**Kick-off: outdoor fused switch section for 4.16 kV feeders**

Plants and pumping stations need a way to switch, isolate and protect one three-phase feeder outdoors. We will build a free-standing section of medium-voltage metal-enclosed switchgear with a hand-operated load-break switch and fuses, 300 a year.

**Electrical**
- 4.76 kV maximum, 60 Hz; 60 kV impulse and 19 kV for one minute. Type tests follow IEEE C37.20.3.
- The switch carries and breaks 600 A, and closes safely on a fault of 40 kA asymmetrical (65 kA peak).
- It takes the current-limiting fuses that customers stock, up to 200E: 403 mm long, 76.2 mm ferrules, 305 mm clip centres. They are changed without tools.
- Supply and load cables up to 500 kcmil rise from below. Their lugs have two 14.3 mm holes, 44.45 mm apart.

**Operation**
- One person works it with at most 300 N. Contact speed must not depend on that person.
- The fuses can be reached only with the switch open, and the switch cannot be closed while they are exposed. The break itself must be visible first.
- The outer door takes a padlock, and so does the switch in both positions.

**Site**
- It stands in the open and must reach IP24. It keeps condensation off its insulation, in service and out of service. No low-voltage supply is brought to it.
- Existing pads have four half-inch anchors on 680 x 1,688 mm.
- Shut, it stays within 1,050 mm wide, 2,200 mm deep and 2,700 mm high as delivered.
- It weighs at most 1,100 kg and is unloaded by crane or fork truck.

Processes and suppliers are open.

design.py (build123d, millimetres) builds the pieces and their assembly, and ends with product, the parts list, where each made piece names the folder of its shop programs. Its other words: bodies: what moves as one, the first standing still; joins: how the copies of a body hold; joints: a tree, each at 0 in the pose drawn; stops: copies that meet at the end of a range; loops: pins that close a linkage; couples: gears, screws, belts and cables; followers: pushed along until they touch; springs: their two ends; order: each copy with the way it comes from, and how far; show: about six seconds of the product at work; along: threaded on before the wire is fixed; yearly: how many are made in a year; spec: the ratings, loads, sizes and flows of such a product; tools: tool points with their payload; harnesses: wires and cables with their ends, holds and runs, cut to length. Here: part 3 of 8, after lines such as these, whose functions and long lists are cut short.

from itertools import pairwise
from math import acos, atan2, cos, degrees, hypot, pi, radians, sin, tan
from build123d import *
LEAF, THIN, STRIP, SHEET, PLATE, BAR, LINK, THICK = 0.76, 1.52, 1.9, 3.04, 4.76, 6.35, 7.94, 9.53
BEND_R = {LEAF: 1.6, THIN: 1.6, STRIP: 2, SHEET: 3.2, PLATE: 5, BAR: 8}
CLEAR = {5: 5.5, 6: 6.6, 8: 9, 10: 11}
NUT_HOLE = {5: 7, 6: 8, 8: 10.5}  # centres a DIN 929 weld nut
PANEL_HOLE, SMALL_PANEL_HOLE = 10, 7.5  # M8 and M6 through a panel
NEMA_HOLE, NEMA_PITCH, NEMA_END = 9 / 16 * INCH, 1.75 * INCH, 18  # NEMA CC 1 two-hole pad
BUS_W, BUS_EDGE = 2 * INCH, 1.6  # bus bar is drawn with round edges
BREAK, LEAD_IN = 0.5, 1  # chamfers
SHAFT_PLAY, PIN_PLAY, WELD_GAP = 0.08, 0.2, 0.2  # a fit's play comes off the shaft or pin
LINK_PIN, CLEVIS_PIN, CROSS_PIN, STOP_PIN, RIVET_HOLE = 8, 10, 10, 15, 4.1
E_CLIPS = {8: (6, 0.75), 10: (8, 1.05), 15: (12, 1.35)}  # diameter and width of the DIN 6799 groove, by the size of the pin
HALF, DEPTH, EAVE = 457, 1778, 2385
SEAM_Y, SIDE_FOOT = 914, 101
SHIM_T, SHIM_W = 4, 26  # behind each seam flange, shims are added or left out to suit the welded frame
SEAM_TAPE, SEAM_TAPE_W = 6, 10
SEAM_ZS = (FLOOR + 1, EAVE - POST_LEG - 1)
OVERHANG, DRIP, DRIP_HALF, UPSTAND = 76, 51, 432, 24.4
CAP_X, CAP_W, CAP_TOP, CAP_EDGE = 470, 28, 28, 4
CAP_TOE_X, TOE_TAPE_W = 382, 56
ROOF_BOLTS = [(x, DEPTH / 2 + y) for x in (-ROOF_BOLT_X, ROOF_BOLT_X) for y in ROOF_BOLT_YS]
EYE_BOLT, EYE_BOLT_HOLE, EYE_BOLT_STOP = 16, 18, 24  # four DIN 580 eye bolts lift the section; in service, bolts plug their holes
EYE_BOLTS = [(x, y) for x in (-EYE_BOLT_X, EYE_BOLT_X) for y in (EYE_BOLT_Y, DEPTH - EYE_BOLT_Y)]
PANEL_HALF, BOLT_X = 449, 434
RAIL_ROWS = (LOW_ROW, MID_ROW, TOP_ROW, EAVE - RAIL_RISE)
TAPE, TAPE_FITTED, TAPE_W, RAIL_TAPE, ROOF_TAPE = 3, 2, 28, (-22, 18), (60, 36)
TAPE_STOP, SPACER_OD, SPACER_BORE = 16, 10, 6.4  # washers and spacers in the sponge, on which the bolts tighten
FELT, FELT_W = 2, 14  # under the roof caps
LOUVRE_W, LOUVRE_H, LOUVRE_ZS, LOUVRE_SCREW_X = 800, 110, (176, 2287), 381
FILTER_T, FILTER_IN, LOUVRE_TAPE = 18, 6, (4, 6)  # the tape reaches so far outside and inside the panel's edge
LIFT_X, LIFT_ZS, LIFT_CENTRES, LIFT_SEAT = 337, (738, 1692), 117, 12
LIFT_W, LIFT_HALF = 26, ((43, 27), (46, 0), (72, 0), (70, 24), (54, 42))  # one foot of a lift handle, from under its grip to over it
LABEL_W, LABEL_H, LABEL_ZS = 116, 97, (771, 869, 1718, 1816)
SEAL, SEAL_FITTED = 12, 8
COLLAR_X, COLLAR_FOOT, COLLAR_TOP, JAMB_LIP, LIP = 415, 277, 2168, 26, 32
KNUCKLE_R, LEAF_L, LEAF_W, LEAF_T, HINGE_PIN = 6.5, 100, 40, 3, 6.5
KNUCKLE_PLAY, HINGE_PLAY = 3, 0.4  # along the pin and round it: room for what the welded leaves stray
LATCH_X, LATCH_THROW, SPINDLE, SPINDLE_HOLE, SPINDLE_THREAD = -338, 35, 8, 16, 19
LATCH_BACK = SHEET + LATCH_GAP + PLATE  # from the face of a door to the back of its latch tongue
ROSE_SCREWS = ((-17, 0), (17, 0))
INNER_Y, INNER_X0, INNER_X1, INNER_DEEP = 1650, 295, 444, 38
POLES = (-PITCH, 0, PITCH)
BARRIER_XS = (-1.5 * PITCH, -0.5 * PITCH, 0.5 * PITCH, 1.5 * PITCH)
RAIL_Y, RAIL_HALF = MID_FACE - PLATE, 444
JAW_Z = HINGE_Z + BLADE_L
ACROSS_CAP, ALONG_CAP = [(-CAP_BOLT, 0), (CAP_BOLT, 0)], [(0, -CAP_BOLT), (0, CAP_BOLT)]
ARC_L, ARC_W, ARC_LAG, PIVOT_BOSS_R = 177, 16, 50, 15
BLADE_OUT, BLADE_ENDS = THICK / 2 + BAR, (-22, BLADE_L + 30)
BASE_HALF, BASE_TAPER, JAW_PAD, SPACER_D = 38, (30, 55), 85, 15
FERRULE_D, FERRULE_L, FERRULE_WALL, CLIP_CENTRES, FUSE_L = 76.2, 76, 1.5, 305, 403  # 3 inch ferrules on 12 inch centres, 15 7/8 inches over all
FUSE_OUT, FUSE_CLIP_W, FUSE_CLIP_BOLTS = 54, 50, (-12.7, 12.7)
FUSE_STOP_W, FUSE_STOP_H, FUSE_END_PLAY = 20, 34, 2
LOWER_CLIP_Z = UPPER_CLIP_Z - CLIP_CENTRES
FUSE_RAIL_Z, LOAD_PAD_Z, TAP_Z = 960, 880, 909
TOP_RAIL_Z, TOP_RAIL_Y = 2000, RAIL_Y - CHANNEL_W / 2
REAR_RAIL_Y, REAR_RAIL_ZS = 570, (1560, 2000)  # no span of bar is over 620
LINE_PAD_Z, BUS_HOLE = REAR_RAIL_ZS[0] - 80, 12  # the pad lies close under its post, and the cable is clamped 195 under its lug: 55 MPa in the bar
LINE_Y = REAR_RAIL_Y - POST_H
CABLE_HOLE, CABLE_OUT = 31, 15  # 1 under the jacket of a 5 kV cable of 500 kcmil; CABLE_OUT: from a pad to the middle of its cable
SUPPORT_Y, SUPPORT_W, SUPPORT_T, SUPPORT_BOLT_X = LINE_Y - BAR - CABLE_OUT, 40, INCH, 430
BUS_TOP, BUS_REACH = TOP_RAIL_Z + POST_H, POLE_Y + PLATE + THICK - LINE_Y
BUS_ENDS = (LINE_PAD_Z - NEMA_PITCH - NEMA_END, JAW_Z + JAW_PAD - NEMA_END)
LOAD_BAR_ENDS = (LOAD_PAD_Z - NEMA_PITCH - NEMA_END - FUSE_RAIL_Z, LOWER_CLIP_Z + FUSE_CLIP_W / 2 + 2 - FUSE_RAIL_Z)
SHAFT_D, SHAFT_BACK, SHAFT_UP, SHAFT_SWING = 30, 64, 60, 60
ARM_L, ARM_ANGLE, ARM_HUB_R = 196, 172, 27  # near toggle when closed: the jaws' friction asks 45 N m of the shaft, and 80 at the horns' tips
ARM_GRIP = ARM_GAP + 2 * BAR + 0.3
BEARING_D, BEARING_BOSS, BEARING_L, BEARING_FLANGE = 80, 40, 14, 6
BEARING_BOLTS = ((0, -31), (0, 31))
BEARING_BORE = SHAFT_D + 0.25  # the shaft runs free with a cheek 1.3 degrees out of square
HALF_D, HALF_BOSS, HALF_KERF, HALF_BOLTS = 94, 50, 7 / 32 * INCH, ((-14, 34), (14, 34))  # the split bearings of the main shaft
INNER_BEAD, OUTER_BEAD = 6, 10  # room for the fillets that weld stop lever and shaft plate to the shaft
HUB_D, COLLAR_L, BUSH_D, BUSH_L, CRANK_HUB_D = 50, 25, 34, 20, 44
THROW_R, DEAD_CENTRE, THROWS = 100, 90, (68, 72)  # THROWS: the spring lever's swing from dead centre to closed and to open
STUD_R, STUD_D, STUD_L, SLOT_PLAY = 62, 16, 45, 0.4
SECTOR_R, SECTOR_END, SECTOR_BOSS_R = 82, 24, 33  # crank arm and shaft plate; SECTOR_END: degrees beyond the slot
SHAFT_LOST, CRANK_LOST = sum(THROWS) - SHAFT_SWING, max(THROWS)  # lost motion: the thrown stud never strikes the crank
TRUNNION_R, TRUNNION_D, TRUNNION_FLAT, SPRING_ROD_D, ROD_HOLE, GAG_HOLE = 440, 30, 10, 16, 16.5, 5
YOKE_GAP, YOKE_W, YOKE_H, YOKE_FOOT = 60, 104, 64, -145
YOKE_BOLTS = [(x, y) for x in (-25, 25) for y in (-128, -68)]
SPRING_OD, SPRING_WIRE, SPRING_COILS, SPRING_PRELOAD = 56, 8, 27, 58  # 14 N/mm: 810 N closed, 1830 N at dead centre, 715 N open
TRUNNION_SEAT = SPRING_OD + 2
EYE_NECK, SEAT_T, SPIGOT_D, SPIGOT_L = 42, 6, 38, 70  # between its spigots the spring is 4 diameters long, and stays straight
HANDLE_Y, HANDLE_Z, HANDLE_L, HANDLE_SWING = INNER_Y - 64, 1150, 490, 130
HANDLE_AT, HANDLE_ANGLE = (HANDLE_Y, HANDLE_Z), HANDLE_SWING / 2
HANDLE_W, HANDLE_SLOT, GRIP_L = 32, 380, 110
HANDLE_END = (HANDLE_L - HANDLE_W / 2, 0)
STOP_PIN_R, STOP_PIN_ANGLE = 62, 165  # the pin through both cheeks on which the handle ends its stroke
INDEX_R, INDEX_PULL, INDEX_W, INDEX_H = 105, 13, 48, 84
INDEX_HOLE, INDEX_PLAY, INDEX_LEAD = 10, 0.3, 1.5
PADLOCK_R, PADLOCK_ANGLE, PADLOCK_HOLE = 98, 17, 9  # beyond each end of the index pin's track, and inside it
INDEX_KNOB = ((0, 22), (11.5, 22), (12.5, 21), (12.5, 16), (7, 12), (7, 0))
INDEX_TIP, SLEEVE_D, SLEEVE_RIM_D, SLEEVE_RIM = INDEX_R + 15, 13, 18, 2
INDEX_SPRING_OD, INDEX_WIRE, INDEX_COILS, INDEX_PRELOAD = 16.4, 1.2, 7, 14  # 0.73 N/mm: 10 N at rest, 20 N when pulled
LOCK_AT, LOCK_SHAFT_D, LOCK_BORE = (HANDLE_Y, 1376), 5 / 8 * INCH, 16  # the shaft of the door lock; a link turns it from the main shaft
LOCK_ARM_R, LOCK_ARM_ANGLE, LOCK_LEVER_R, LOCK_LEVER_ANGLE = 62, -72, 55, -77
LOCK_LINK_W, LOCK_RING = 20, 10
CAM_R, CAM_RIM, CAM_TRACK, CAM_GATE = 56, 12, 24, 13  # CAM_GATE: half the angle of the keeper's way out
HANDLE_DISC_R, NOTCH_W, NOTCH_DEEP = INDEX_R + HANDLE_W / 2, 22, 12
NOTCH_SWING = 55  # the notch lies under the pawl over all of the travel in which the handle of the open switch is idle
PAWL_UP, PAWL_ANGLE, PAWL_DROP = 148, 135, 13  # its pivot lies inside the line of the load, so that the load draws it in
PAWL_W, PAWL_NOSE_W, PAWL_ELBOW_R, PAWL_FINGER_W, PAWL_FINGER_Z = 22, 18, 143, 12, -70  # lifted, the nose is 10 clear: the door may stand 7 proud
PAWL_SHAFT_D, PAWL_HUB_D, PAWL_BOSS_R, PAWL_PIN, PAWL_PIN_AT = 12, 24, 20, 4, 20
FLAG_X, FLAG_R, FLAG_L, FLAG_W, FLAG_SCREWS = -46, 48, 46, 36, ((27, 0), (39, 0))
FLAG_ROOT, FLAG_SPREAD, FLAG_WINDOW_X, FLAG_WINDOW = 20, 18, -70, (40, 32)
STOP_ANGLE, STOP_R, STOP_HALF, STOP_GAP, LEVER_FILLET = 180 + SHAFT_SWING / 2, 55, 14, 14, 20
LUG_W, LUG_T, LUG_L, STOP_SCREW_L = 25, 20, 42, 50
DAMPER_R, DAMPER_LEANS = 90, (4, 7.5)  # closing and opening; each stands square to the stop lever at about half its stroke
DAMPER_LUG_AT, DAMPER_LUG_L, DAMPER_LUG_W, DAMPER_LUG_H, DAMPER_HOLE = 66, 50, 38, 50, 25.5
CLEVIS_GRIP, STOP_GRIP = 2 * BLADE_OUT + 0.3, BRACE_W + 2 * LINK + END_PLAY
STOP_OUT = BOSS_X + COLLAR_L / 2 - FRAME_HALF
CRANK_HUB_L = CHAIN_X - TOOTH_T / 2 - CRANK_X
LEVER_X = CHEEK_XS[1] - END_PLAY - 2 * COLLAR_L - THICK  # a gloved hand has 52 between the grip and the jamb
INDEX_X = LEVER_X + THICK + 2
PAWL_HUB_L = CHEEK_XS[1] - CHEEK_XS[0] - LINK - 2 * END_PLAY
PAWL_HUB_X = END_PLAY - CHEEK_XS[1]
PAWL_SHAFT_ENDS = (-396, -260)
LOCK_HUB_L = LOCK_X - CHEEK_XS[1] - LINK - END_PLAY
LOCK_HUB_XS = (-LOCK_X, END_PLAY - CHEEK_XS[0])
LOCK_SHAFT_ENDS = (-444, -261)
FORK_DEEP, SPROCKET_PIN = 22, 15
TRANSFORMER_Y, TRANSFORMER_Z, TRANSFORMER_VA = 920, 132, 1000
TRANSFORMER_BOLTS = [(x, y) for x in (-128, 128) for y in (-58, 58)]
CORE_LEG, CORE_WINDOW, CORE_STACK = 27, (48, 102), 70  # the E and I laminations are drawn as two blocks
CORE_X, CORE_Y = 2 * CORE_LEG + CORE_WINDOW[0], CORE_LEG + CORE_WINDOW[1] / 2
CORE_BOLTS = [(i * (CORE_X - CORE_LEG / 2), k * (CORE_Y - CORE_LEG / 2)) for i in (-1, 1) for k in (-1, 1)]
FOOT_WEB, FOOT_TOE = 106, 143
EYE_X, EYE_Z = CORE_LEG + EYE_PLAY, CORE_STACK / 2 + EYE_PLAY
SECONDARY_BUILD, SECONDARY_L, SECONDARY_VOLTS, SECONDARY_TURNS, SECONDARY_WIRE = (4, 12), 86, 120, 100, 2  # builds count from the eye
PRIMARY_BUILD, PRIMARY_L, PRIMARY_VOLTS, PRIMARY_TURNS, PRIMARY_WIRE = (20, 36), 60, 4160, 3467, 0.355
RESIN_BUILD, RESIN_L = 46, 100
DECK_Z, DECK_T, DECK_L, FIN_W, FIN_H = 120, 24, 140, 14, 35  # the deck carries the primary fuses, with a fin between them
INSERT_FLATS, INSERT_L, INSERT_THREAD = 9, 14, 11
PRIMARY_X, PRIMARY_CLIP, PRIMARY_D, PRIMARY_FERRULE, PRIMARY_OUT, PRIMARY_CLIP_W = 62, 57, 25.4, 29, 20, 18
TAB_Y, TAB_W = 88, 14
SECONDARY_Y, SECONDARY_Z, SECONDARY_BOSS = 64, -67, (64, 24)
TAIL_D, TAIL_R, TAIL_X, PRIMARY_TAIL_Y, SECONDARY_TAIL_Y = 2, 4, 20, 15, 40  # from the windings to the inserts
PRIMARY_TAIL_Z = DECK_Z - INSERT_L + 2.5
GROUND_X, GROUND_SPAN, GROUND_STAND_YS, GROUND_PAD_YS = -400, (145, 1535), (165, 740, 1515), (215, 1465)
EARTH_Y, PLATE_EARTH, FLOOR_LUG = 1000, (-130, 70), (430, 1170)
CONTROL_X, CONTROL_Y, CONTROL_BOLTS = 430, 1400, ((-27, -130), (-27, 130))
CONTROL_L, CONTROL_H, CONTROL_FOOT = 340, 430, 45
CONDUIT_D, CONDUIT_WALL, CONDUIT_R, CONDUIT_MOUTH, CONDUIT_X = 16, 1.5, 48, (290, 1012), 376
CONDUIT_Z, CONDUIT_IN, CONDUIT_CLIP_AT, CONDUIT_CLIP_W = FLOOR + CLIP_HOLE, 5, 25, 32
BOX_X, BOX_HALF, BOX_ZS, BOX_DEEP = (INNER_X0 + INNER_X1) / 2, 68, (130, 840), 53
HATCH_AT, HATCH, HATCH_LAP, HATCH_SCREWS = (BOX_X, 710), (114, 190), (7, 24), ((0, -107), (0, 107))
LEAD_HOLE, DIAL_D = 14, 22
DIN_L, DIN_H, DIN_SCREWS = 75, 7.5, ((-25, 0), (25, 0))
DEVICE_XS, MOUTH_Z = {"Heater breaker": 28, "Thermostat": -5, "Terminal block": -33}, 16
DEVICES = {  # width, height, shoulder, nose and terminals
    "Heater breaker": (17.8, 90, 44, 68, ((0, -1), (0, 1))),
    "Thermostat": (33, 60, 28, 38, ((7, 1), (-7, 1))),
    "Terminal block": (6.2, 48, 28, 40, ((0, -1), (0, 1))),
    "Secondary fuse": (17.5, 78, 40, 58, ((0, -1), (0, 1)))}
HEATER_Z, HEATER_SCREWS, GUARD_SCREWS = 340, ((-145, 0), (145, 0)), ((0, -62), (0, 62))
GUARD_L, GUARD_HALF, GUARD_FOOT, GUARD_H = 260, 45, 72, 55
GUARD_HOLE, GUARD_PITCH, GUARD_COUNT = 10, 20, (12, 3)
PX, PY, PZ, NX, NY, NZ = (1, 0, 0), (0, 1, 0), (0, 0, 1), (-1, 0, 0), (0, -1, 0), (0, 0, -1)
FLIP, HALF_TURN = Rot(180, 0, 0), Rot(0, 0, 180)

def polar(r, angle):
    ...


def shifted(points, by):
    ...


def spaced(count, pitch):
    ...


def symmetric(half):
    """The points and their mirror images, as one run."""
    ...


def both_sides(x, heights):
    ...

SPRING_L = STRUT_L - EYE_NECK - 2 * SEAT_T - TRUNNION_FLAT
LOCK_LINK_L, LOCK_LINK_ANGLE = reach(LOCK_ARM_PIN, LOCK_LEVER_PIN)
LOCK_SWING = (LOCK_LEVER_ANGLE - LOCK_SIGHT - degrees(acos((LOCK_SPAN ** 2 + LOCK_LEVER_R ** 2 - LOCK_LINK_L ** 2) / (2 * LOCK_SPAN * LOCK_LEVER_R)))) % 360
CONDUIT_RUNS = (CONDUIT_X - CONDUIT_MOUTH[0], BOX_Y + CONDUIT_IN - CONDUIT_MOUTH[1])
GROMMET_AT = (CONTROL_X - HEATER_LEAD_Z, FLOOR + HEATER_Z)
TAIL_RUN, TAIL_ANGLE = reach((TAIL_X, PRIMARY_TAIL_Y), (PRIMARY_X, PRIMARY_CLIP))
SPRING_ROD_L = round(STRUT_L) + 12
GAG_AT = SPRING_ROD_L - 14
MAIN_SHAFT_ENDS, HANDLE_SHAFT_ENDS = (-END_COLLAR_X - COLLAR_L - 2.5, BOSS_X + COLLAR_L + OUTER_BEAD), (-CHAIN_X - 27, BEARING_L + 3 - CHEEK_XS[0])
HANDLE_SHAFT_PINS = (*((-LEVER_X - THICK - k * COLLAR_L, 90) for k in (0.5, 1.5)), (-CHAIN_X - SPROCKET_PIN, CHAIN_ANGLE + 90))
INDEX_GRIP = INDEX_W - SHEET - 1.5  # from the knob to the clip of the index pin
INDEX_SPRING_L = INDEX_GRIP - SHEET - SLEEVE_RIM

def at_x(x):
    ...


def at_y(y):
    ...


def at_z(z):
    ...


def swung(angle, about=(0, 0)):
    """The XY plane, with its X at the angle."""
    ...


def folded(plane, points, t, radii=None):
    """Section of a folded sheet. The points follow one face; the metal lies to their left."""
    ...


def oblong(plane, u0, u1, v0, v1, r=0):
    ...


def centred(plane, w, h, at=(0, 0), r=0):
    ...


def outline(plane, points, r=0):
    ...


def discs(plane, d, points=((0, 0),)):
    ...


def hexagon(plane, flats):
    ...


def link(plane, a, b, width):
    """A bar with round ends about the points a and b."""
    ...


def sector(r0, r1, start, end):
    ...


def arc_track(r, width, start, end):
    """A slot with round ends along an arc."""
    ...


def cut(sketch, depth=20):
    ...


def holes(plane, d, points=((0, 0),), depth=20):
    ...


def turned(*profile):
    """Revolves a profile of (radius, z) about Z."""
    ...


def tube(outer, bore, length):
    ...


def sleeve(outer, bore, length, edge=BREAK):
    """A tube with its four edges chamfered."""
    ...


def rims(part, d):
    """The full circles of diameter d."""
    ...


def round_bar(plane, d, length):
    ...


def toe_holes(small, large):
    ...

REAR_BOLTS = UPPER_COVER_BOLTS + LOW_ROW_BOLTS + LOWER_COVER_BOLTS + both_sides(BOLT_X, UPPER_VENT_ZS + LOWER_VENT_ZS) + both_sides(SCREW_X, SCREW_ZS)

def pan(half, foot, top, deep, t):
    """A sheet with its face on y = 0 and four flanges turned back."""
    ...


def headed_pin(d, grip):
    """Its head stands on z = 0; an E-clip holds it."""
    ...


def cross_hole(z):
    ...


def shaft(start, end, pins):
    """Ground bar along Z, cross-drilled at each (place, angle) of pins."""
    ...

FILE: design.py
def make_handle_shaft():
    return shaft(*HANDLE_SHAFT_ENDS, HANDLE_SHAFT_PINS)


def make_clevis_pin():
    return headed_pin(CLEVIS_PIN, CLEVIS_GRIP)


def make_arm_pin():
    return headed_pin(CLEVIS_PIN, ARM_GRIP)


def make_stop_pin():
    return headed_pin(STOP_PIN, STOP_GRIP)


def tapered(hub, length, tip):
    """Outline of a lever along X, with the radii hub and tip."""
    lean = degrees(acos((hub - tip) / length))
    with BuildSketch() as sketch:
        Circle(hub)
        with Locations((length, 0)):
            Circle(tip)
        Polygon(polar(hub, -lean), *shifted([polar(tip, -lean), polar(tip, lean)], (length, 0)), polar(hub, lean), align=None)
    return sketch.sketch


def make_shaft_arm():
    with BuildPart() as part:
        extrude(tapered(ARM_HUB_R, ARM_L, PIVOT_BOSS_R), BAR, PZ)
        holes(at_z(0), SHAFT_D + WELD_GAP)
        holes(at_z(0), CLEVIS_PIN, [(ARM_L, 0)])
    return part.part


def make_flag_carrier():
    with BuildPart() as part:
        with BuildSketch() as blank:
            Circle(FLAG_ROOT + 3)
            add(sector(FLAG_ROOT, FLAG_R - 1, -FLAG_SPREAD, SHAFT_SWING + FLAG_SPREAD))
            fillet([v for v in blank.vertices() if abs(v.Y) > 1], 3)
        extrude(amount=PLATE)
        holes(at_z(0), SHAFT_D + WELD_GAP)
        holes(at_z(0), 5, [polar(r, angle) for r, _ in FLAG_SCREWS for angle in (0, SHAFT_SWING)])
    return part.part


def make_flag():
    """Rides on the main shaft, so that it shows where the blades stand and not where the handle does."""
    w, root = FLAG_W / 2, FLAG_ROOT
    with BuildPart() as part:
        extrude(folded(at_y(-w), [(FLAG_R, -FLAG_L), (FLAG_R, 0), (root, 0)], THIN), FLAG_W, PY)
        for side in (-1, 1):
            cut(outline(at_z(0), [(root, side * 7), (FLAG_R - 8, side * w), (root, side * w)]))
        holes(at_z(0), CLEAR[5], FLAG_SCREWS)
    return part.part


def make_bearing():
    with BuildPart() as part:
        extrude(discs(at_z(0), BEARING_D), BEARING_FLANGE, PZ)
        extrude(discs(at_z(0), BEARING_BOSS), BEARING_L, PZ)
        holes(at_z(0), BEARING_BORE)
        chamfer(rims(part, BEARING_BORE) + rims(part, BEARING_D), BREAK)
        holes(at_z(0), CLEAR[8], BEARING_BOLTS)
    return part.part


def bearing_ring():
    length = BEARING_FLANGE + PLATE + BEARING_L
    with BuildPart() as part:
        extrude(discs(at_z(0), HALF_D), BEARING_FLANGE, PZ)
        extrude(discs(at_z(0), HALF_BOSS), length, PZ)
        holes(at_z(0), BEARING_BORE, depth=length)
        chamfer(max(rims(part, BEARING_BORE), key=lambda rim: rim.center().Z), INNER_BEAD)
        chamfer([min(rims(part, BEARING_BORE), key=lambda rim: rim.center().Z), *rims(part, HALF_D)], BREAK)
    return part.part


def make_bearing_half():
    """Two are parted from one ring, and the gaps between them hold grease. They go round the welded main shaft, and the hole in the cheek centres them."""
    ring = bearing_ring()
    with BuildPart() as part:
        add(ring)
        split(bisect_by=at_y(HALF_KERF / 2), keep=Keep.BOTTOM)
        holes(at_z(0), CLEAR[8], HALF_BOLTS)
    return part.part


def make_stop_lever():
    """Welded to the main shaft on both faces: the 520 N m that arrest the blades shear its fillets with 35 MPa."""
    with BuildPart() as part:
        extrude(discs(at_z(0), HUB_D), COLLAR_L, PZ)
        extrude(oblong(at_z(0), 0, DAMPER_R + STOP_HALF, -STOP_HALF, STOP_HALF, 4), COLLAR_L, PZ)
        fillet([e for e in part.edges().filter_by(Axis.Z) if 15 < e.center().X < HUB_D / 2 - 1], LEVER_FILLET)
        holes(at_z(0), SHAFT_D, depth=COLLAR_L)
        chamfer(rims(part, SHAFT_D), BREAK)
    return part.part


def make_spring_lever():
    """Turns on a bush on the main shaft, and carries the stud; its fork takes the eye of the spring rod."""
    with BuildPart() as part:
        extrude(tapered(HUB_D / 2, THROW_R, PIVOT_BOSS_R), BLADE_OUT, both=True)
        cut(oblong(at_z(0), THROW_R - FORK_DEEP, THROW_R + 20, -HUB_D, HUB_D), THICK / 2)
        holes(at_z(0), BUSH_D)
        chamfer(rims(part, BUSH_D), BREAK)
        holes(at_z(0), STUD_D, [(STUD_R, 0)])
        holes(at_z(0), CLEVIS_PIN, [(THROW_R, 0)])
    return part.part


def make_collar():
    with BuildPart() as part:
        add(sleeve(HUB_D, SHAFT_D, COLLAR_L))
        cross_hole(COLLAR_L / 2)
    return part.part


def make_stop_lug():
    with BuildPart() as part:
        extrude(centred(at_z(0), LUG_W, LUG_T), LUG_L, PZ)
        holes(at_y(0), 10, [(0, STOP_OUT)])
    return part.part


def make_damper_lug():
    """Welded to the switch frame by its +Y face; two nuts clamp a shock absorber in it."""
    with BuildPart() as part:
        extrude(oblong(at_z(0), -DAMPER_LUG_W / 2, DAMPER_LUG_W / 2, STOP_OUT - DAMPER_LUG_H, STOP_OUT), DAMPER_LUG_L, PZ)
        holes(at_z(0), DAMPER_HOLE, depth=DAMPER_LUG_L)
    return part.part


def slotted_sector(bore, lost):
    """The stud runs in its slot, from X clockwise through the angle lost."""
    with BuildPart() as part:
        with BuildSketch() as blank:
            Circle(SECTOR_BOSS_R)
            add(sector(bore / 2, SECTOR_R, -lost - SECTOR_END, SECTOR_END))
            fillet(blank.vertices(), 8)
        extrude(amount=THICK)
        holes(at_z(0), bore + WELD_GAP)
        cut(arc_track(STUD_R, STUD_D + SLOT_PLAY, -lost, 0))
    return part.part


def make_crank_arm():
    return slotted_sector(CRANK_HUB_D, CRANK_LOST)


def make_shaft_plate():
    return slotted_sector(SHAFT_D, SHAFT_LOST)


def make_crank_hub():
    return sleeve(CRANK_HUB_D, BUSH_D, CRANK_HUB_L)


def make_spring_stay():
    """Screwed to the switch frame's cheek; with the yoke it carries the trunnion."""
    with BuildPart() as part:
        extrude(oblong(at_z(0), -YOKE_W / 2, YOKE_W / 2, YOKE_FOOT, YOKE_H / 2 + BAR, 5), LINK, PZ)
        holes(at_z(0), TRUNNION_D)
        holes(at_z(0), 8, YOKE_BOLTS)
    return part.part


def make_spring_yoke():
    """Welded by both legs to the spring stay."""
    w = YOKE_W / 2 - BAR
    with BuildPart() as part:
        extrude(folded(at_y(0), symmetric([(-w, 0), (-w, -YOKE_GAP - BAR)]), BAR), YOKE_H / 2, both=True)
        holes(at_z(-YOKE_GAP), TRUNNION_D)
    return part.part


def make_rod_eye():
    """The clevis pin passes along X through its origin; the rod is welded into its fork."""
    with BuildPart() as part:
        extrude(discs(at_x(0), 2 * PIVOT_BOSS_R), LINK / 2, both=True)
        extrude(oblong(at_x(0), -PIVOT_BOSS_R, PIVOT_BOSS_R, 0, EYE_NECK), LINK / 2, both=True)
        cut(oblong(at_x(0), -SPRING_ROD_D / 2, SPRING_ROD_D / 2, EYE_NECK / 2, EYE_NECK))
        holes(at_x(0), CLEVIS_PIN)
    return part.part


def make_spring_rod():
    """A pin through its end holds the spring squeezed while the drive is put together."""
    with BuildPart() as part:
        add(round_bar(at_z(0), SPRING_ROD_D, SPRING_ROD_L))
        holes(at_y(0), GAG_HOLE, [(0, GAG_AT)])
    return part.part


def make_spring_seat():
    top = SEAT_T + SPIGOT_L
    with BuildPart() as part:
        turned((0, 0), (SPRING_OD / 2, 0), (SPRING_OD / 2, SEAT_T), (SPIGOT_D / 2, SEAT_T), (SPIGOT_D / 2, top - 3), (SPIGOT_D / 2 - 3, top), (0, top))
        holes(at_z(0), ROD_HOLE, depth=top)
        chamfer(rims(part, ROD_HOLE) + rims(part, SPRING_OD), BREAK)
    return part.part


def make_main_spring():
    return tube(SPRING_OD, SPRING_OD - 2 * SPRING_WIRE, SPRING_L)  # the room that its coils take


def trunnion_blank():
    return round_bar(at_x(-YOKE_GAP / 2 - LINK), TRUNNION_D - PIN_PLAY, YOKE_GAP + 2 * LINK)


def make_trunnion():
    """Rocks about X in spring stay and yoke; the spring rod slides through it."""
    with BuildPart() as part:
        add(trunnion_blank())
        cut(oblong(at_y(0), -TRUNNION_SEAT / 2, TRUNNION_SEAT / 2, -TRUNNION_D, -TRUNNION_FLAT))
        holes(at_z(0), ROD_HOLE)
    return part.part


def make_handle():
    """Its disc has an index hole and a padlock hole for each position, a slot for the stop pin, and a long notch for the interlock pawl."""
    notch_ends = (PAWL_ANGLE + HANDLE_ANGLE - NOTCH_SWING, PAWL_ANGLE + HANDLE_ANGLE)
    with BuildPart() as part:
        extrude(discs(at_z(0), 2 * HANDLE_DISC_R), THICK, PZ)
        extrude(link(at_z(0), (0, 0), HANDLE_END, HANDLE_W), THICK, PZ)
        fillet([e for e in part.edges().filter_by(Axis.Z) if INDEX_R < e.center().X < INDEX_TIP], LEVER_FILLET)
        holes(at_z(0), SHAFT_D + WELD_GAP)
        holes(at_z(0), INDEX_HOLE + 0.5, [polar(INDEX_R, side * HANDLE_ANGLE) for side in (-1, 1)])
        holes(at_z(0), PADLOCK_HOLE + 1, [polar(PADLOCK_R, side * (HANDLE_ANGLE + PADLOCK_ANGLE)) for side in (-1, 1)])
        cut(arc_track(STOP_PIN_R, STOP_PIN + SLOT_PLAY, STOP_PIN_ANGLE - HANDLE_ANGLE, STOP_PIN_ANGLE + HANDLE_ANGLE))
        cut(sector(HANDLE_DISC_R - NOTCH_DEEP, HANDLE_DISC_R + NOTCH_DEEP, *notch_ends))
        for angle in notch_ends:
            cut(centred(swung(angle), 2 * NOTCH_DEEP, NOTCH_W, (HANDLE_DISC_R, 0), 1))
    return part.part


def make_index_pin():
    groove, groove_w = E_CLIPS[INDEX_HOLE]
    r, tip, end = (INDEX_HOLE - INDEX_PLAY) / 2, LEVER_X - INDEX_X - INDEX_W - INDEX_LEAD, -INDEX_GRIP - groove_w
    with BuildPart() as part:
        turned(*INDEX_KNOB, (r, 0), (r, -INDEX_GRIP), (groove / 2, -INDEX_GRIP), (groove / 2, end),
               (r, end), (r, tip + INDEX_LEAD), (r - INDEX_LEAD, tip), (0, tip))
    return part.part


def make_index_sleeve():
    """Seats the index spring and ends the pin's travel."""
    length = INDEX_GRIP - SHEET - INDEX_PULL
    with BuildPart() as part:
        turned((0, 0), (SLEEVE_RIM_D / 2, 0), (SLEEVE_RIM_D / 2, SLEEVE_RIM), (SLEEVE_D / 2, SLEEVE_RIM), (SLEEVE_D / 2, length), (0, length))
        holes(at_z(0), INDEX_HOLE, depth=length)
    return part.part


def make_index_spring():
    return tube(INDEX_SPRING_OD, INDEX_SPRING_OD - 2 * INDEX_WIRE, INDEX_SPRING_L)  # the room that its coils take


def lock_plate(hub, length):
    """A lever of the door lock, welded on a hub of that diameter."""
    with BuildPart() as part:
        extrude(tapered(hub / 2 + LOCK_RING, length, LOCK_LINK_W / 2), PLATE, PZ)
        holes(at_z(0), hub + WELD_GAP)
        holes(at_z(0), LINK_PIN, [(length, 0)])
    return part.part


def make_lock_arm():
    return lock_plate(HUB_D, LOCK_ARM_R)


def make_lock_lever():
    return lock_plate(PAWL_HUB_D, LOCK_LEVER_R)


def make_lock_link():
    ends = ((0, 0), (LOCK_LINK_L, 0))
    with BuildPart() as part:
        extrude(link(at_z(0), *ends, LOCK_LINK_W), BAR, PZ)
        holes(at_z(0), LINK_PIN, ends)
    return part.part


def pinned_rod(d, ends, hubs):
    """Bright bar along Z, cross-drilled for the hubs that start at those places."""
    start, end = ends
    with BuildPart() as part:
        extrude(discs(at_z(start), d), end - start, PZ)
        holes(at_y(0), PAWL_PIN, [(0, hub + PAWL_PIN_AT) for hub in hubs])
    return part.part


def pinned_hub(bore, length):
    with BuildPart() as part:
        add(sleeve(PAWL_HUB_D, bore, length))
        holes(at_y(0), PAWL_PIN, [(0, PAWL_PIN_AT)])
    return part.part


def make_lock_shaft():
    return pinned_rod(LOCK_SHAFT_D, LOCK_SHAFT_ENDS, LOCK_HUB_XS)


def make_lock_hub():
    return pinned_hub(LOCK_BORE, LOCK_HUB_L)


def make_interlock_cam():
    """It turns with the main shaft, so its rim holds the door keeper until the blades are open, wherever the handle stands."""
    rim = CAM_R - CAM_RIM
    with BuildPart() as part:
        Cylinder(CAM_R, BAR)
        holes(at_z(0), PAWL_HUB_D + WELD_GAP)
        cut(sector(rim - CAM_TRACK, rim, -CAM_GATE, LOCK_SWING + CAM_GATE))
        cut(sector(rim - CAM_TRACK / 2, 2 * CAM_R, LOCK_SWING - CAM_GATE, LOCK_SWING + CAM_GATE))
        fillet([e for e in part.edges().filter_by(Axis.Z) if abs(e.center().Y) > 1], LEAD_IN)
    return part.part


def make_interlock_pawl():
    """Drawn as it lies in the handle's notch, where its weight drops it when the fuse door opens."""
    [elbow] = shifted([polar(PAWL_ELBOW_R, PAWL_ANGLE)], (0, -PAWL_UP))
    with BuildPart() as part:
        extrude(discs(at_z(0), 2 * PAWL_BOSS_R), THICK, PZ)
        extrude(link(at_z(0), (0, 0), elbow, PAWL_W), THICK, PZ)
        extrude(oblong(swung(PAWL_ANGLE, (0, -PAWL_UP)), HANDLE_DISC_R - NOTCH_DEEP, PAWL_ELBOW_R, -PAWL_NOSE_W / 2, PAWL_NOSE_W / 2, 2), THICK, PZ)
        holes(at_z(0), PAWL_HUB_D + WELD_GAP)
    return part.part


def make_pawl_finger():
    """The shut fuse door holds it back, and so holds the pawl up."""
    tip = (INNER_Y - SHEET - HANDLE_Y - PAWL_FINGER_W / 2, PAWL_FINGER_Z)
    with BuildPart() as part:
        extrude(discs(at_z(0), 2 * PIVOT_BOSS_R), BAR / 2, both=True)
        extrude(link(at_z(0), (0, 0), tip, PAWL_FINGER_W), BAR / 2, both=True)
        holes(at_z(0), PAWL_SHAFT_D + WELD_GAP)
    return part.part


def make_pawl_shaft():
    return pinned_rod(PAWL_SHAFT_D, PAWL_SHAFT_ENDS, [PAWL_HUB_X])


def make_pawl_hub():
    return pinned_hub(PAWL_SHAFT_D + PIN_PLAY, PAWL_HUB_L)


# ================================================================ Bus and auxiliaries
def nema_pair(first, way=-1):
    return [(0, first), (0, first + way * NEMA_PITCH)]

def make_phase_bar():
    """From the cable pad at the rear, over the switch and down to the jaw."""
    rear, front, top = -BAR / 2, BUS_REACH + BAR / 2, BUS_TOP + BAR / 2
    with BuildPart() as part:
        with BuildLine(Plane.YZ) as middle:
            FilletPolyline((rear, BUS_ENDS[0]), (rear, top), (front, top), (front, BUS_ENDS[1]), radius=BEND_R[BAR] + BAR / 2)
        sweep(oblong(at_z(BUS_ENDS[0]), -BUS_W / 2, BUS_W / 2, -BAR, 0, BUS_EDGE), middle.line)
        holes(at_y(0), NEMA_HOLE, nema_pair(LINE_PAD_Z))
        for z in REAR_RAIL_ZS:
            holes(at_y(0), BUS_HOLE, shifted(ALONG_CAP, (0, z)))
        holes(at_z(BUS_TOP), BUS_HOLE, shifted(ALONG_CAP, (0, TOP_RAIL_Y - LINE_Y)))
        holes(at_y(BUS_REACH), NEMA_HOLE, nema_pair(JAW_Z + JAW_PAD, 1))
    return part.part


def make_load_bar():
    clip, pad, (low, high) = LOWER_CLIP_Z - FUSE_RAIL_Z, LOAD_PAD_Z - FUSE_RAIL_Z, LOAD_BAR_ENDS
    with BuildPart() as part:
        extrude(oblong(at_z(low), -BUS_W / 2, BUS_W / 2, 0, THICK, BUS_EDGE), high - low, PZ)
        holes(at_y(0), CLEAR[10], ALONG_CAP)
        holes(at_y(0), CLEAR[8], [(0, clip + z) for z in FUSE_CLIP_BOLTS])
        holes(at_y(0), NEMA_HOLE, nema_pair(pad))
        holes(at_y(0), CLEAR[6], [(0, TAP_Z - FUSE_RAIL_Z)])
    return part.part


def clip_section(d, out, t, bend, under, over, flare):
    """Spring jaws that wrap a ferrule from under to over degrees about its middle, with flared lips; they are formed closer than they sit."""
    r = d / 2
    [low, belly, high] = shifted([polar(r, -under), polar(r / cos(radians((under + over) / 2)), (over - under) / 2), polar(r, over)], (0, out))
    [neck] = shifted([polar(1.5 * bend, 90 + over)], high)
    [lip] = shifted([polar(flare, 65)], neck)
    return folded(at_z(0), symmetric([lip, neck, belly, (low[0] - (low[1] - t) * tan(radians(under)), t)]), t, [bend, r, bend] * 2)


def make_fuse_clip():
    """Takes a 3 inch ferrule, and has a stop for its end."""
    bend, stop = 4, (CLIP_CENTRES - FUSE_L) / 2 - STRIP - FUSE_END_PLAY
    with BuildPart() as part:
        extrude(clip_section(FERRULE_D, FUSE_OUT, STRIP, bend, under=25, over=20, flare=16), FUSE_CLIP_W / 2, both=True)
        extrude(folded(at_x(-FUSE_STOP_W / 2), [(0, 0), (0, stop), (FUSE_STOP_H, stop)], STRIP, [bend]), FUSE_STOP_W, PX)
        holes(at_y(0), CLEAR[8], [(0, z) for z in FUSE_CLIP_BOLTS])
    return part.part


def make_ground_bar():
    y0, y1 = GROUND_SPAN
    with BuildPart() as part:
        extrude(oblong(at_x(y0), -BUS_W / 2, BUS_W / 2, 0, BAR, BUS_EDGE), y1 - y0, PX)
        holes(at_z(0), CLEAR[8], [(y, 0) for y in GROUND_STAND_YS])
        holes(at_z(0), NEMA_HOLE, [(y, 0) for _, y in nema_pair(GROUND_PAD_YS[0], 1) + nema_pair(GROUND_PAD_YS[1])])
        holes(at_z(0), CLEAR[6], [(EARTH_Y, 0)])
    return part.part


def cable_support_blank():
    with BuildPart() as part:
        extrude(oblong(at_z(0), -RAIL_HALF, RAIL_HALF, 0, SUPPORT_W, 4), SUPPORT_T, PZ)
        holes(at_z(0), CABLE_HOLE, [(x, 0) for x in POLES], SUPPORT_T)
        holes(at_z(0), CLEAR[8], both_sides(SUPPORT_BOLT_X, [SUPPORT_W / 2]), SUPPORT_T)
    return part.part


def make_cable_support():
    """One of two insulating bars, which bolts draw together on the supply cables."""
    with BuildPart() as part:
        add(cable_support_blank())
        holes(at_y(0), CLEAR[10], [(x, SUPPORT_T / 2) for x in BARRIER_XS], SUPPORT_W)
    return part.part


def make_control_plate():
    with BuildPart() as part:
        extrude(folded(at_y(-CONTROL_L / 2), [(-CONTROL_FOOT, 0), (SHEET, 0), (SHEET, CONTROL_H)], SHEET), CONTROL_L, PY)
        holes(at_z(0), PANEL_HOLE, CONTROL_BOLTS)
        holes(at_x(0), NUT_HOLE[5], shifted(HEATER_SCREWS + GUARD_SCREWS, (0, HEATER_Z)))
        holes(at_x(0), CLEAR[6], [PLATE_EARTH])
    return part.part


def make_control_box():
    """Welded by its rim into the hinge post, with which it shuts the 120 V devices off from the fuses."""
    with BuildPart() as part:
        pan(BOX_HALF, *BOX_ZS, BOX_DEEP, STRIP)
        holes(at_y(0), CONDUIT_D + WELD_GAP, [(BOX_X - CONDUIT_X, CONDUIT_Z)])
        holes(at_y(0), LEAD_HOLE, [(BOX_X - GROMMET_AT[0], GROMMET_AT[1])])
        holes(at_y(0), NUT_HOLE[5], shifted(DIN_SCREWS, (0, HATCH_AT[1])))
    return part.part


def make_control_cover():
    """The breaker's nose stands through it, and the thermostat is set through it, with the switch closed and the fuse door shut."""
    width, height, *_ = DEVICES["Heater breaker"]
    with BuildPart() as part:
        extrude(centred(at_z(0), *(size + 2 * lap for size, lap in zip(HATCH, HATCH_LAP)), r=5), STRIP, PZ)
        cut(centred(at_z(0), width + 2, height / 2 + 2, (DEVICE_XS["Heater breaker"], 0), 1))
        holes(at_z(0), DIAL_D + 2, [(DEVICE_XS["Thermostat"], 0)])
        holes(at_z(0), CLEAR[5], HATCH_SCREWS)
    return part.part


def make_conduit():
    across, along = CONDUIT_RUNS
    with BuildPart() as part:
        with BuildLine() as path:
            FilletPolyline((0, 0), (across, 0), (across, along), radius=CONDUIT_R)
        with BuildSketch(at_x(0)):
            Circle(CONDUIT_D / 2)
            Circle(CONDUIT_D / 2 - CONDUIT_WALL, mode=Mode.SUBTRACT)
        sweep(path=path.line)
    return part.part


def make_heater_guard():
    xs, ys = (spaced(count, GUARD_PITCH) for count in GUARD_COUNT)
    with BuildPart() as part:
        extrude(folded(at_x(-GUARD_L / 2), symmetric([(-GUARD_FOOT, 0), (-GUARD_HALF, 0), (-GUARD_HALF, GUARD_H)]), THIN), GUARD_L, PX)
        holes(at_z(GUARD_H), GUARD_HOLE, [(x, y) for x in xs for y in ys], 2 * THIN)
        holes(at_y(0), GUARD_HOLE, [(x, GUARD_H / 2) for x in xs], GUARD_FOOT)
        holes(at_z(0), CLEAR[5], GUARD_SCREWS)
    return part.part


# ================================================================ Control transformer
def make_core_stack():
    """The coil slides onto the middle leg."""
    w, length = CORE_WINDOW
    with BuildPart() as part:
        extrude(oblong(at_z(0), -CORE_X, CORE_X, -CORE_Y, length / 2), CORE_STACK / 2, both=True)
        for x in (-CORE_LEG - w, CORE_LEG):
            cut(oblong(at_z(0), x, x + w, -length / 2, length / 2), CORE_STACK)
        holes(at_z(0), CLEAR[6], CORE_BOLTS, CORE_STACK)
    return part.part


def make_core_yoke():
    with BuildPart() as part:
        extrude(oblong(at_z(0), -CORE_X, CORE_X, CORE_Y - CORE_LEG, CORE_Y), CORE_STACK / 2, both=True)
        holes(at_z(0), CLEAR[6], CORE_BOLTS, CORE_STACK)
    return part.part


def make_core_strap():
    with BuildPart() as part:
        extrude(oblong(at_z(CORE_STACK / 2), CORE_X - CORE_LEG, CORE_X, -CORE_Y, CORE_Y, 3), SHEET, PZ)
        holes(at_z(CORE_STACK / 2), CLEAR[6], CORE_BOLTS)
    return part.part


def make_core_foot():
    """Clamps the yoke to the stack, and earths both through the floor."""
    under = -CORE_STACK / 2 - SHEET
    points = [(CORE_X - CORE_LEG, under), (FOOT_WEB, under), (FOOT_WEB, -TRANSFORMER_Z), (FOOT_TOE, -TRANSFORMER_Z)]
    with BuildPart() as part:
        extrude(folded(at_y(-CORE_Y), points, SHEET), 2 * CORE_Y, PY)
        holes(at_z(under), CLEAR[6], CORE_BOLTS)
        holes(at_z(-TRANSFORMER_Z), PANEL_HOLE, TRANSFORMER_BOLTS)
    return part.part


def round_eye(build):
    """The outline that lies build outside the coil's eye."""
    return oblong(at_y(0), -EYE_X - build, EYE_X + build, -EYE_Z - build, EYE_Z + build, build)


def winding(build, length):
    # turns and layer insulation are drawn as one ring
    with BuildPart() as part:
        extrude(round_eye(build[1]), length / 2, both=True)
        cut(round_eye(build[0]), length)
    return part.part


def make_secondary_winding():
    return winding(SECONDARY_BUILD, SECONDARY_L)


def make_primary_winding():
    return winding(PRIMARY_BUILD, PRIMARY_L)


def winding_tail(rise, run):
    """A wire that rises from a winding and runs along X to its insert."""
    with BuildPart() as part:
        with BuildLine(Plane.XZ) as path:
            FilletPolyline((0, 0), (0, rise), (run, rise), radius=TAIL_R)
        sweep(discs(at_z(0), TAIL_D), path.line)
    return part.part


PRIMARY_TAIL = (PRIMARY_TAIL_Z - EYE_Z - PRIMARY_BUILD[1], TAIL_RUN - INSERT_FLATS / 2)
SECONDARY_TAIL = (-SECONDARY_Z - EYE_Z - SECONDARY_BUILD[1], SECONDARY_Y - INSERT_L - SECONDARY_TAIL_Y)
TAIL_TURNS = {-1: Rot(0, 0, 180 + TAIL_ANGLE), 1: Rot(0, 0, -TAIL_ANGLE)}
PRIMARY_TAILS = [Pos(s * TAIL_X, -PRIMARY_TAIL_Y, EYE_Z + PRIMARY_BUILD[1]) * turn for s, turn in TAIL_TURNS.items()]
SECONDARY_TAILS = [Pos(s * TAIL_X, SECONDARY_TAIL_Y, -EYE_Z - SECONDARY_BUILD[1]) * Rot(0, 0, 90) * FLIP for s in (-1, 1)]
PRIMARY_INSERTS = [Pos(s * PRIMARY_X, -PRIMARY_CLIP, DECK_Z) * turn * Rot(0, 0, 30) for s, turn in TAIL_TURNS.items()]
LINE_INSERTS = [Pos(s * PRIMARY_X, PRIMARY_CLIP, DECK_Z) for s in (-1, 1)]
SECONDARY_INSERTS = [Pos(s * TAIL_X, SECONDARY_Y, SECONDARY_Z) * Rot(-90, 0, 0) for s in (-1, 1)]


def make_primary_tail():
    return winding_tail(*PRIMARY_TAIL)


def make_secondary_tail():
    return winding_tail(*SECONDARY_TAIL)


def insert_blank():
    with BuildPart() as part:
        for z in (0, 5 - INSERT_L):
            extrude(hexagon(at_z(z), INSERT_FLATS), 5, NZ)
        extrude(discs(at_z(0), INSERT_FLATS - 1.5), INSERT_L, NZ)
    return part.part


def cast_in():
    """What stands in the coil's mould: the pieces at 4160 V, and those at 120 V."""
    insert = insert_blank()
    return ([make_primary_winding(), *(at * make_primary_tail() for at in PRIMARY_TAILS), *(at * insert for at in PRIMARY_INSERTS + LINE_INSERTS)],
            [make_secondary_winding(), *(at * make_secondary_tail() for at in SECONDARY_TAILS), *(at * insert for at in SECONDARY_INSERTS)])


def make_coil_casting():
    """Epoxy, cast round both windings under vacuum."""
    x, (primary, secondary) = EYE_X + RESIN_BUILD, cast_in()
    deck = symmetric([(x, DECK_Z - DECK_T), (x, DECK_Z), (FIN_W / 2, DECK_Z), (FIN_W / 4, DECK_Z + FIN_H)])
    with BuildPart() as part:
        extrude(round_eye(RESIN_BUILD), RESIN_L / 2, both=True)
        extrude(oblong(at_y(0), -x, x, 0, DECK_Z - DECK_T / 2), RESIN_L / 2, both=True)
        extrude(outline(at_y(0), deck, 2.5), DECK_L / 2, both=True)
        extrude(centred(at_y(0), *SECONDARY_BOSS, (0, SECONDARY_Z), 8), SECONDARY_Y, PY)
        cut(round_eye(0), RESIN_L)
        add(primary + secondary, mode=Mode.SUBTRACT)
    return part.part


def make_primary_clip():
    with BuildPart() as part:
        extrude(clip_section(PRIMARY_D, PRIMARY_OUT, LEAF, BEND_R[LEAF], under=10, over=25, flare=6), PRIMARY_CLIP_W / 2, both=True)
        holes(at_y(0), CLEAR[5], depth=LEAF)
    return part.part


def make_primary_tab():
    """Lies in the front clip of a primary fuse, and takes the lead from a load bar."""
    ends = ((0, 0), (0, TAB_Y - PRIMARY_CLIP))
    with BuildPart() as part:
        extrude(link(at_z(0), *ends, TAB_W), STRIP, PZ)
        holes(at_z(0), CLEAR[5], ends)
    return part.part


# ================================================================ Bought parts
HEX = {5: (8, 3.5, 4.7), 6: (10, 4, 5.2), 8: (13, 5.3, 6.8), 10: (16, 6.4, 8.4), 12: (18, 7.5, 10.8), 16: (24, 10, 14.8)}  # flats, head, nut
FLANGE_HEADS = {6: (14.2, 6.6), 8: (18, 8.1)}  # flange and height
WELD_NUTS, NUT_COLLAR = {5: (10, 4), 6: (11, 5), 8: (14, 6.5)}, 0.8  # flats and height


def make_bolt(d, length, head=None):
    flats, height = head or HEX[d][:2]
    with BuildPart() as part:
        extrude(hexagon(at_z(0), flats), height, PZ)
        extrude(discs(at_z(0), d), length, NZ)
    return part.part


def make_flange_bolt(d, length):
    flats, (flange, height) = HEX[d][0], FLANGE_HEADS[d]
    with BuildPart() as part:
        turned((0, -length), (d / 2, -length), (d / 2, 0), (flange / 2, 0), (flange / 2, 1.2), (flats / 2 - BREAK, 2.4), (0, 2.4))
        extrude(hexagon(at_z(1), flats), height - 1, PZ)
    return part.part


def make_weld_nut(d):
    flats, height = WELD_NUTS[d]
    with BuildPart() as part:
        extrude(hexagon(at_z(0), flats), height, PZ)
        extrude(discs(at_z(0), NUT_HOLE[d] - 0.1), NUT_COLLAR, NZ)
        holes(at_z(0), d)
    return part.part


def make_round_screw(d, length, head_d, head_h, crown):
    with BuildPart() as part:
        extrude(discs(at_z(0), head_d), head_h, PZ)
        fillet(part.edges().sort_by(Axis.Z)[-1], crown)
        extrude(discs(at_z(0), d), length, NZ)
        cut(hexagon(at_z(head_h), 0.6 * d), head_h / 2)
    return part.part


def make_nut(d, insert=0):
    flats, _, height = HEX[d]
    with BuildPart() as part:
        extrude(hexagon(at_z(0), flats), height, PZ)
        if insert:
            extrude(discs(at_z(height), flats - 2), insert, PZ)
        holes(at_z(0), d)
    return part.part


def make_e_clip(groove, outer, t):
    with BuildPart() as part:
        add(tube(outer, groove, t))
        cut(oblong(at_z(0), 0, outer, -0.42 * groove, 0.42 * groove))
    return part.part


def make_spring_pin(d, length):
    """Slotted pin, drawn as it presses into its hole."""
    with BuildPart() as part:
        extrude(discs(at_z(0), d + 0.06), length, PZ)
        chamfer(part.edges().filter_by(GeomType.CIRCLE), d / 10)
        holes(at_z(0), 0.6 * d, depth=length)
        cut(oblong(at_z(0), 0, d, -d / 20, d / 20), length)
    return part.part


def make_disc_spring(outer, bore, t, fitted):
    """Drawn at its fitted height."""
    with BuildPart() as part:
        turned((bore / 2, fitted - t), (outer / 2, 0), (outer / 2, t), (bore / 2, fitted))
    return part.part


def make_rivet():
    grip = 6.3
    with BuildPart() as part:
        turned((0, 2.4), (2, 1.9), (3.5, 0), (2, 0), (2, -grip), (3.5, -grip), (2, -grip - 1.9), (0, -grip - 2.4))
    return part.part


def make_lift_handle():
    with BuildPart() as part:
        with BuildSketch(Plane.YZ) as bridge:
            Polygon(*symmetric(LIFT_HALF), align=None)
            fillet([v for v in bridge.vertices() if v.Y > 1], 12)
        extrude(amount=LIFT_W / 2, both=True)
        fillet([e for e in part.edges() if abs(e.center().X) > LIFT_W / 2 - 0.1 and e.center().Z > 0.1], 4)
        screws = [(0, -LIFT_CENTRES / 2), (0, LIFT_CENTRES / 2)]
        holes(at_z(0), CLEAR[6], screws)
        extrude(discs(at_z(LIFT_SEAT), 11, screws), 40, PZ, mode=Mode.SUBTRACT)
    return part.part


def make_label():
    with BuildPart() as part:
        extrude(centred(at_z(0), LABEL_W, LABEL_H, r=3), 0.3, PZ)
    return part.part


def make_air_filter():
    x, y = LOUVRE_W / 2 - FILTER_IN, LOUVRE_H / 2 - FILTER_IN
    with BuildPart() as part:
        extrude(oblong(at_z(0), -x, x, -y, y), FILTER_T, PZ)
        holes(at_z(0), 7, both_sides(LOUVRE_SCREW_X, [0]))
    return part.part


def make_louvre_seal():
    """Sponge tape under the top and the ends of a louvre panel's rim, drawn at its free thickness; the foot stays open to drain."""
    x, y, (outside, inside) = LOUVRE_W / 2, LOUVRE_H / 2, LOUVRE_TAPE
    with BuildPart() as part:
        extrude(oblong(at_z(0), -x - outside, x + outside, -y, y + outside), TAPE, PZ)
        cut(oblong(at_z(0), inside - x, x - inside, -y, y - inside))
    return part.part


def make_cover_seal():
    """Sponge tape on the posts and rails of the rear face, drawn at its free thickness."""
    with BuildPart() as part:
        with BuildSketch(at_y(0)):
            for x in (-BOLT_X, BOLT_X):
                add(oblong(at_z(0), x - TAPE_W / 2, x + TAPE_W / 2, SIDE_FOOT + 2, EAVE - 2))
            for z in RAIL_ROWS:
                add(oblong(at_z(0), -BOLT_X, BOLT_X, z + RAIL_TAPE[0], z + RAIL_TAPE[1]))
        extrude(amount=TAPE)
        holes(at_y(0), TAPE_STOP, REAR_BOLTS)
    return part.part


def make_roof_seal():
    """Sponge tape round the top of the frame, drawn at its free thickness."""
    side, end = ROOF_TAPE
    with BuildPart() as part:
        extrude(oblong(at_z(0), -HALF, HALF, 0, DEPTH, BEND_R[SHEET] + SHEET), TAPE, PZ)
        cut(oblong(at_z(0), side - HALF, HALF - side, end, DEPTH - end, end))
        holes(at_z(0), TAPE_STOP, ROOF_BOLTS)
        holes(at_z(0), EYE_BOLT_STOP, EYE_BOLTS)
    return part.part


def make_seam_seal():
    """Joint tape between the flanges of two side sheets, drawn at its free thickness."""
    low, high = SEAM_ZS
    with BuildPart() as part:
        extrude(oblong(at_z(low), -SEAM_TAPE_W / 2, SEAM_TAPE_W / 2, 0, SEAM_TAPE), high - low, PZ)
    return part.part


def make_seam_shim():
    """The pack is drawn as one leaf."""
    with BuildPart() as part:
        extrude(centred(at_z(0), SHIM_W, SHIM_W, r=2), SHIM_T, PZ)
        cut(link(at_z(0), (0, 0), (0, -SHIM_W), CLEAR[8]))
    return part.part


def make_toe_seal():
    """Sponge tape between the roof and the toe of a cap, which rings each bolt; drawn at its free thickness."""
    with BuildPart() as part:
        extrude(oblong(at_y(0), CAP_TOE_X, CAP_TOE_X + TOE_TAPE_W, SHEET, SHEET + TAPE), DEPTH / 2 + OVERHANG, both=True)
        toe_holes(TAPE_STOP, EYE_BOLT_STOP)
    return part.part


def make_cap_felt():
    """Lies between a roof cap and the upturned edge of the roof, drawn at its free thickness."""
    x, top = HALF - SHEET / 2, CAP_TOP - STRIP
    with BuildPart() as part:
        extrude(oblong(at_y(0), x - FELT_W / 2, x + FELT_W / 2, top - FELT, top), DEPTH / 2 + OVERHANG, both=True)
    return part.part


def make_door_seal():
    """Sponge strip that bears on the collar's lips, drawn at its free thickness."""
    with BuildPart() as part:
        extrude(oblong(at_y(0), 7 - COLLAR_X, COLLAR_X - 7, COLLAR_FOOT + 7, COLLAR_TOP - 7), SEAL, NY)
        cut(oblong(at_y(0), 26 - COLLAR_X, COLLAR_X - 26, COLLAR_FOOT + 26, COLLAR_TOP - 26))
    return part.part


def hinge_leaf(side, knuckles, bore):
    with BuildPart() as part:
        extrude(oblong(at_z(-LEAF_L / 2), *sorted((side * (KNUCKLE_R + 1), side * LEAF_W)), -KNUCKLE_R, LEAF_T - KNUCKLE_R), LEAF_L, PZ)
        for low, high in knuckles:
            extrude(discs(at_z(low), 2 * KNUCKLE_R), high - low, PZ)
            extrude(oblong(at_z(low), *sorted((0, side * LEAF_W)), -KNUCKLE_R, LEAF_T - KNUCKLE_R), high - low, PZ)
        holes(at_z(0), bore, depth=LEAF_L)
    return part.part


def make_frame_leaf():
    return hinge_leaf(1, ((-LEAF_L / 2, -LEAF_L / 4), (LEAF_L / 4, LEAF_L / 2)), HINGE_PIN)


def make_door_leaf():
    return hinge_leaf(-1, ((-LEAF_L / 4, LEAF_L / 4 - KNUCKLE_PLAY),), HINGE_PIN + HINGE_PLAY)


def make_hinge_pin():
    r, end = HINGE_PIN / 2, LEAF_L / 2
    with BuildPart() as part:
        turned((0, -end), (r, -end), (r, end), (5.5, end), (5.5, end + 2), (3, end + 4), (0, end + 4))
    return part.part


def make_handle_rose():
    with BuildPart() as part:
        extrude(discs(at_z(0), 48), 12, PZ)
        fillet(part.edges().sort_by(Axis.Z)[-1], 3)
        extrude(oblong(at_x(-2), 20, 42, 2, 20, 3), 4, PX)  # padlock eye
        holes(at_x(0), 9, [(33, 11)])
        holes(at_z(0), 14.2)
        holes(at_z(0), 5, ROSE_SCREWS, 9)
    return part.part


def make_door_lever():
    with BuildPart() as part:
        turned((0, PLATE - LATCH_BACK), (7, PLATE - LATCH_BACK), (7, 12), (13, 12), (13, 46), (10, 49), (0, 49))
        extrude(oblong(at_y(0), -9, 9, 35, 48, 5), 110, NY)
        extrude(centred(at_z(PLATE - LATCH_BACK), SPINDLE, SPINDLE), PLATE - 0.2, NZ)
        holes(at_z(-LATCH_BACK), 6, depth=SPINDLE_THREAD)
    return part.part


def make_handle_grip():
    wall = 3
    with BuildPart() as part:
        extrude(link(at_z(-wall), (0, 0), HANDLE_END, HANDLE_W + 2 * wall), THICK + 2 * wall, PZ)
        fillet(part.edges().filter_by(Axis.Z, reverse=True), 4)
        extrude(link(at_z(0), (0, 0), HANDLE_END, HANDLE_W), THICK, PZ, mode=Mode.SUBTRACT)
        split(bisect_by=at_x(HANDLE_L - GRIP_L))
    return part.part
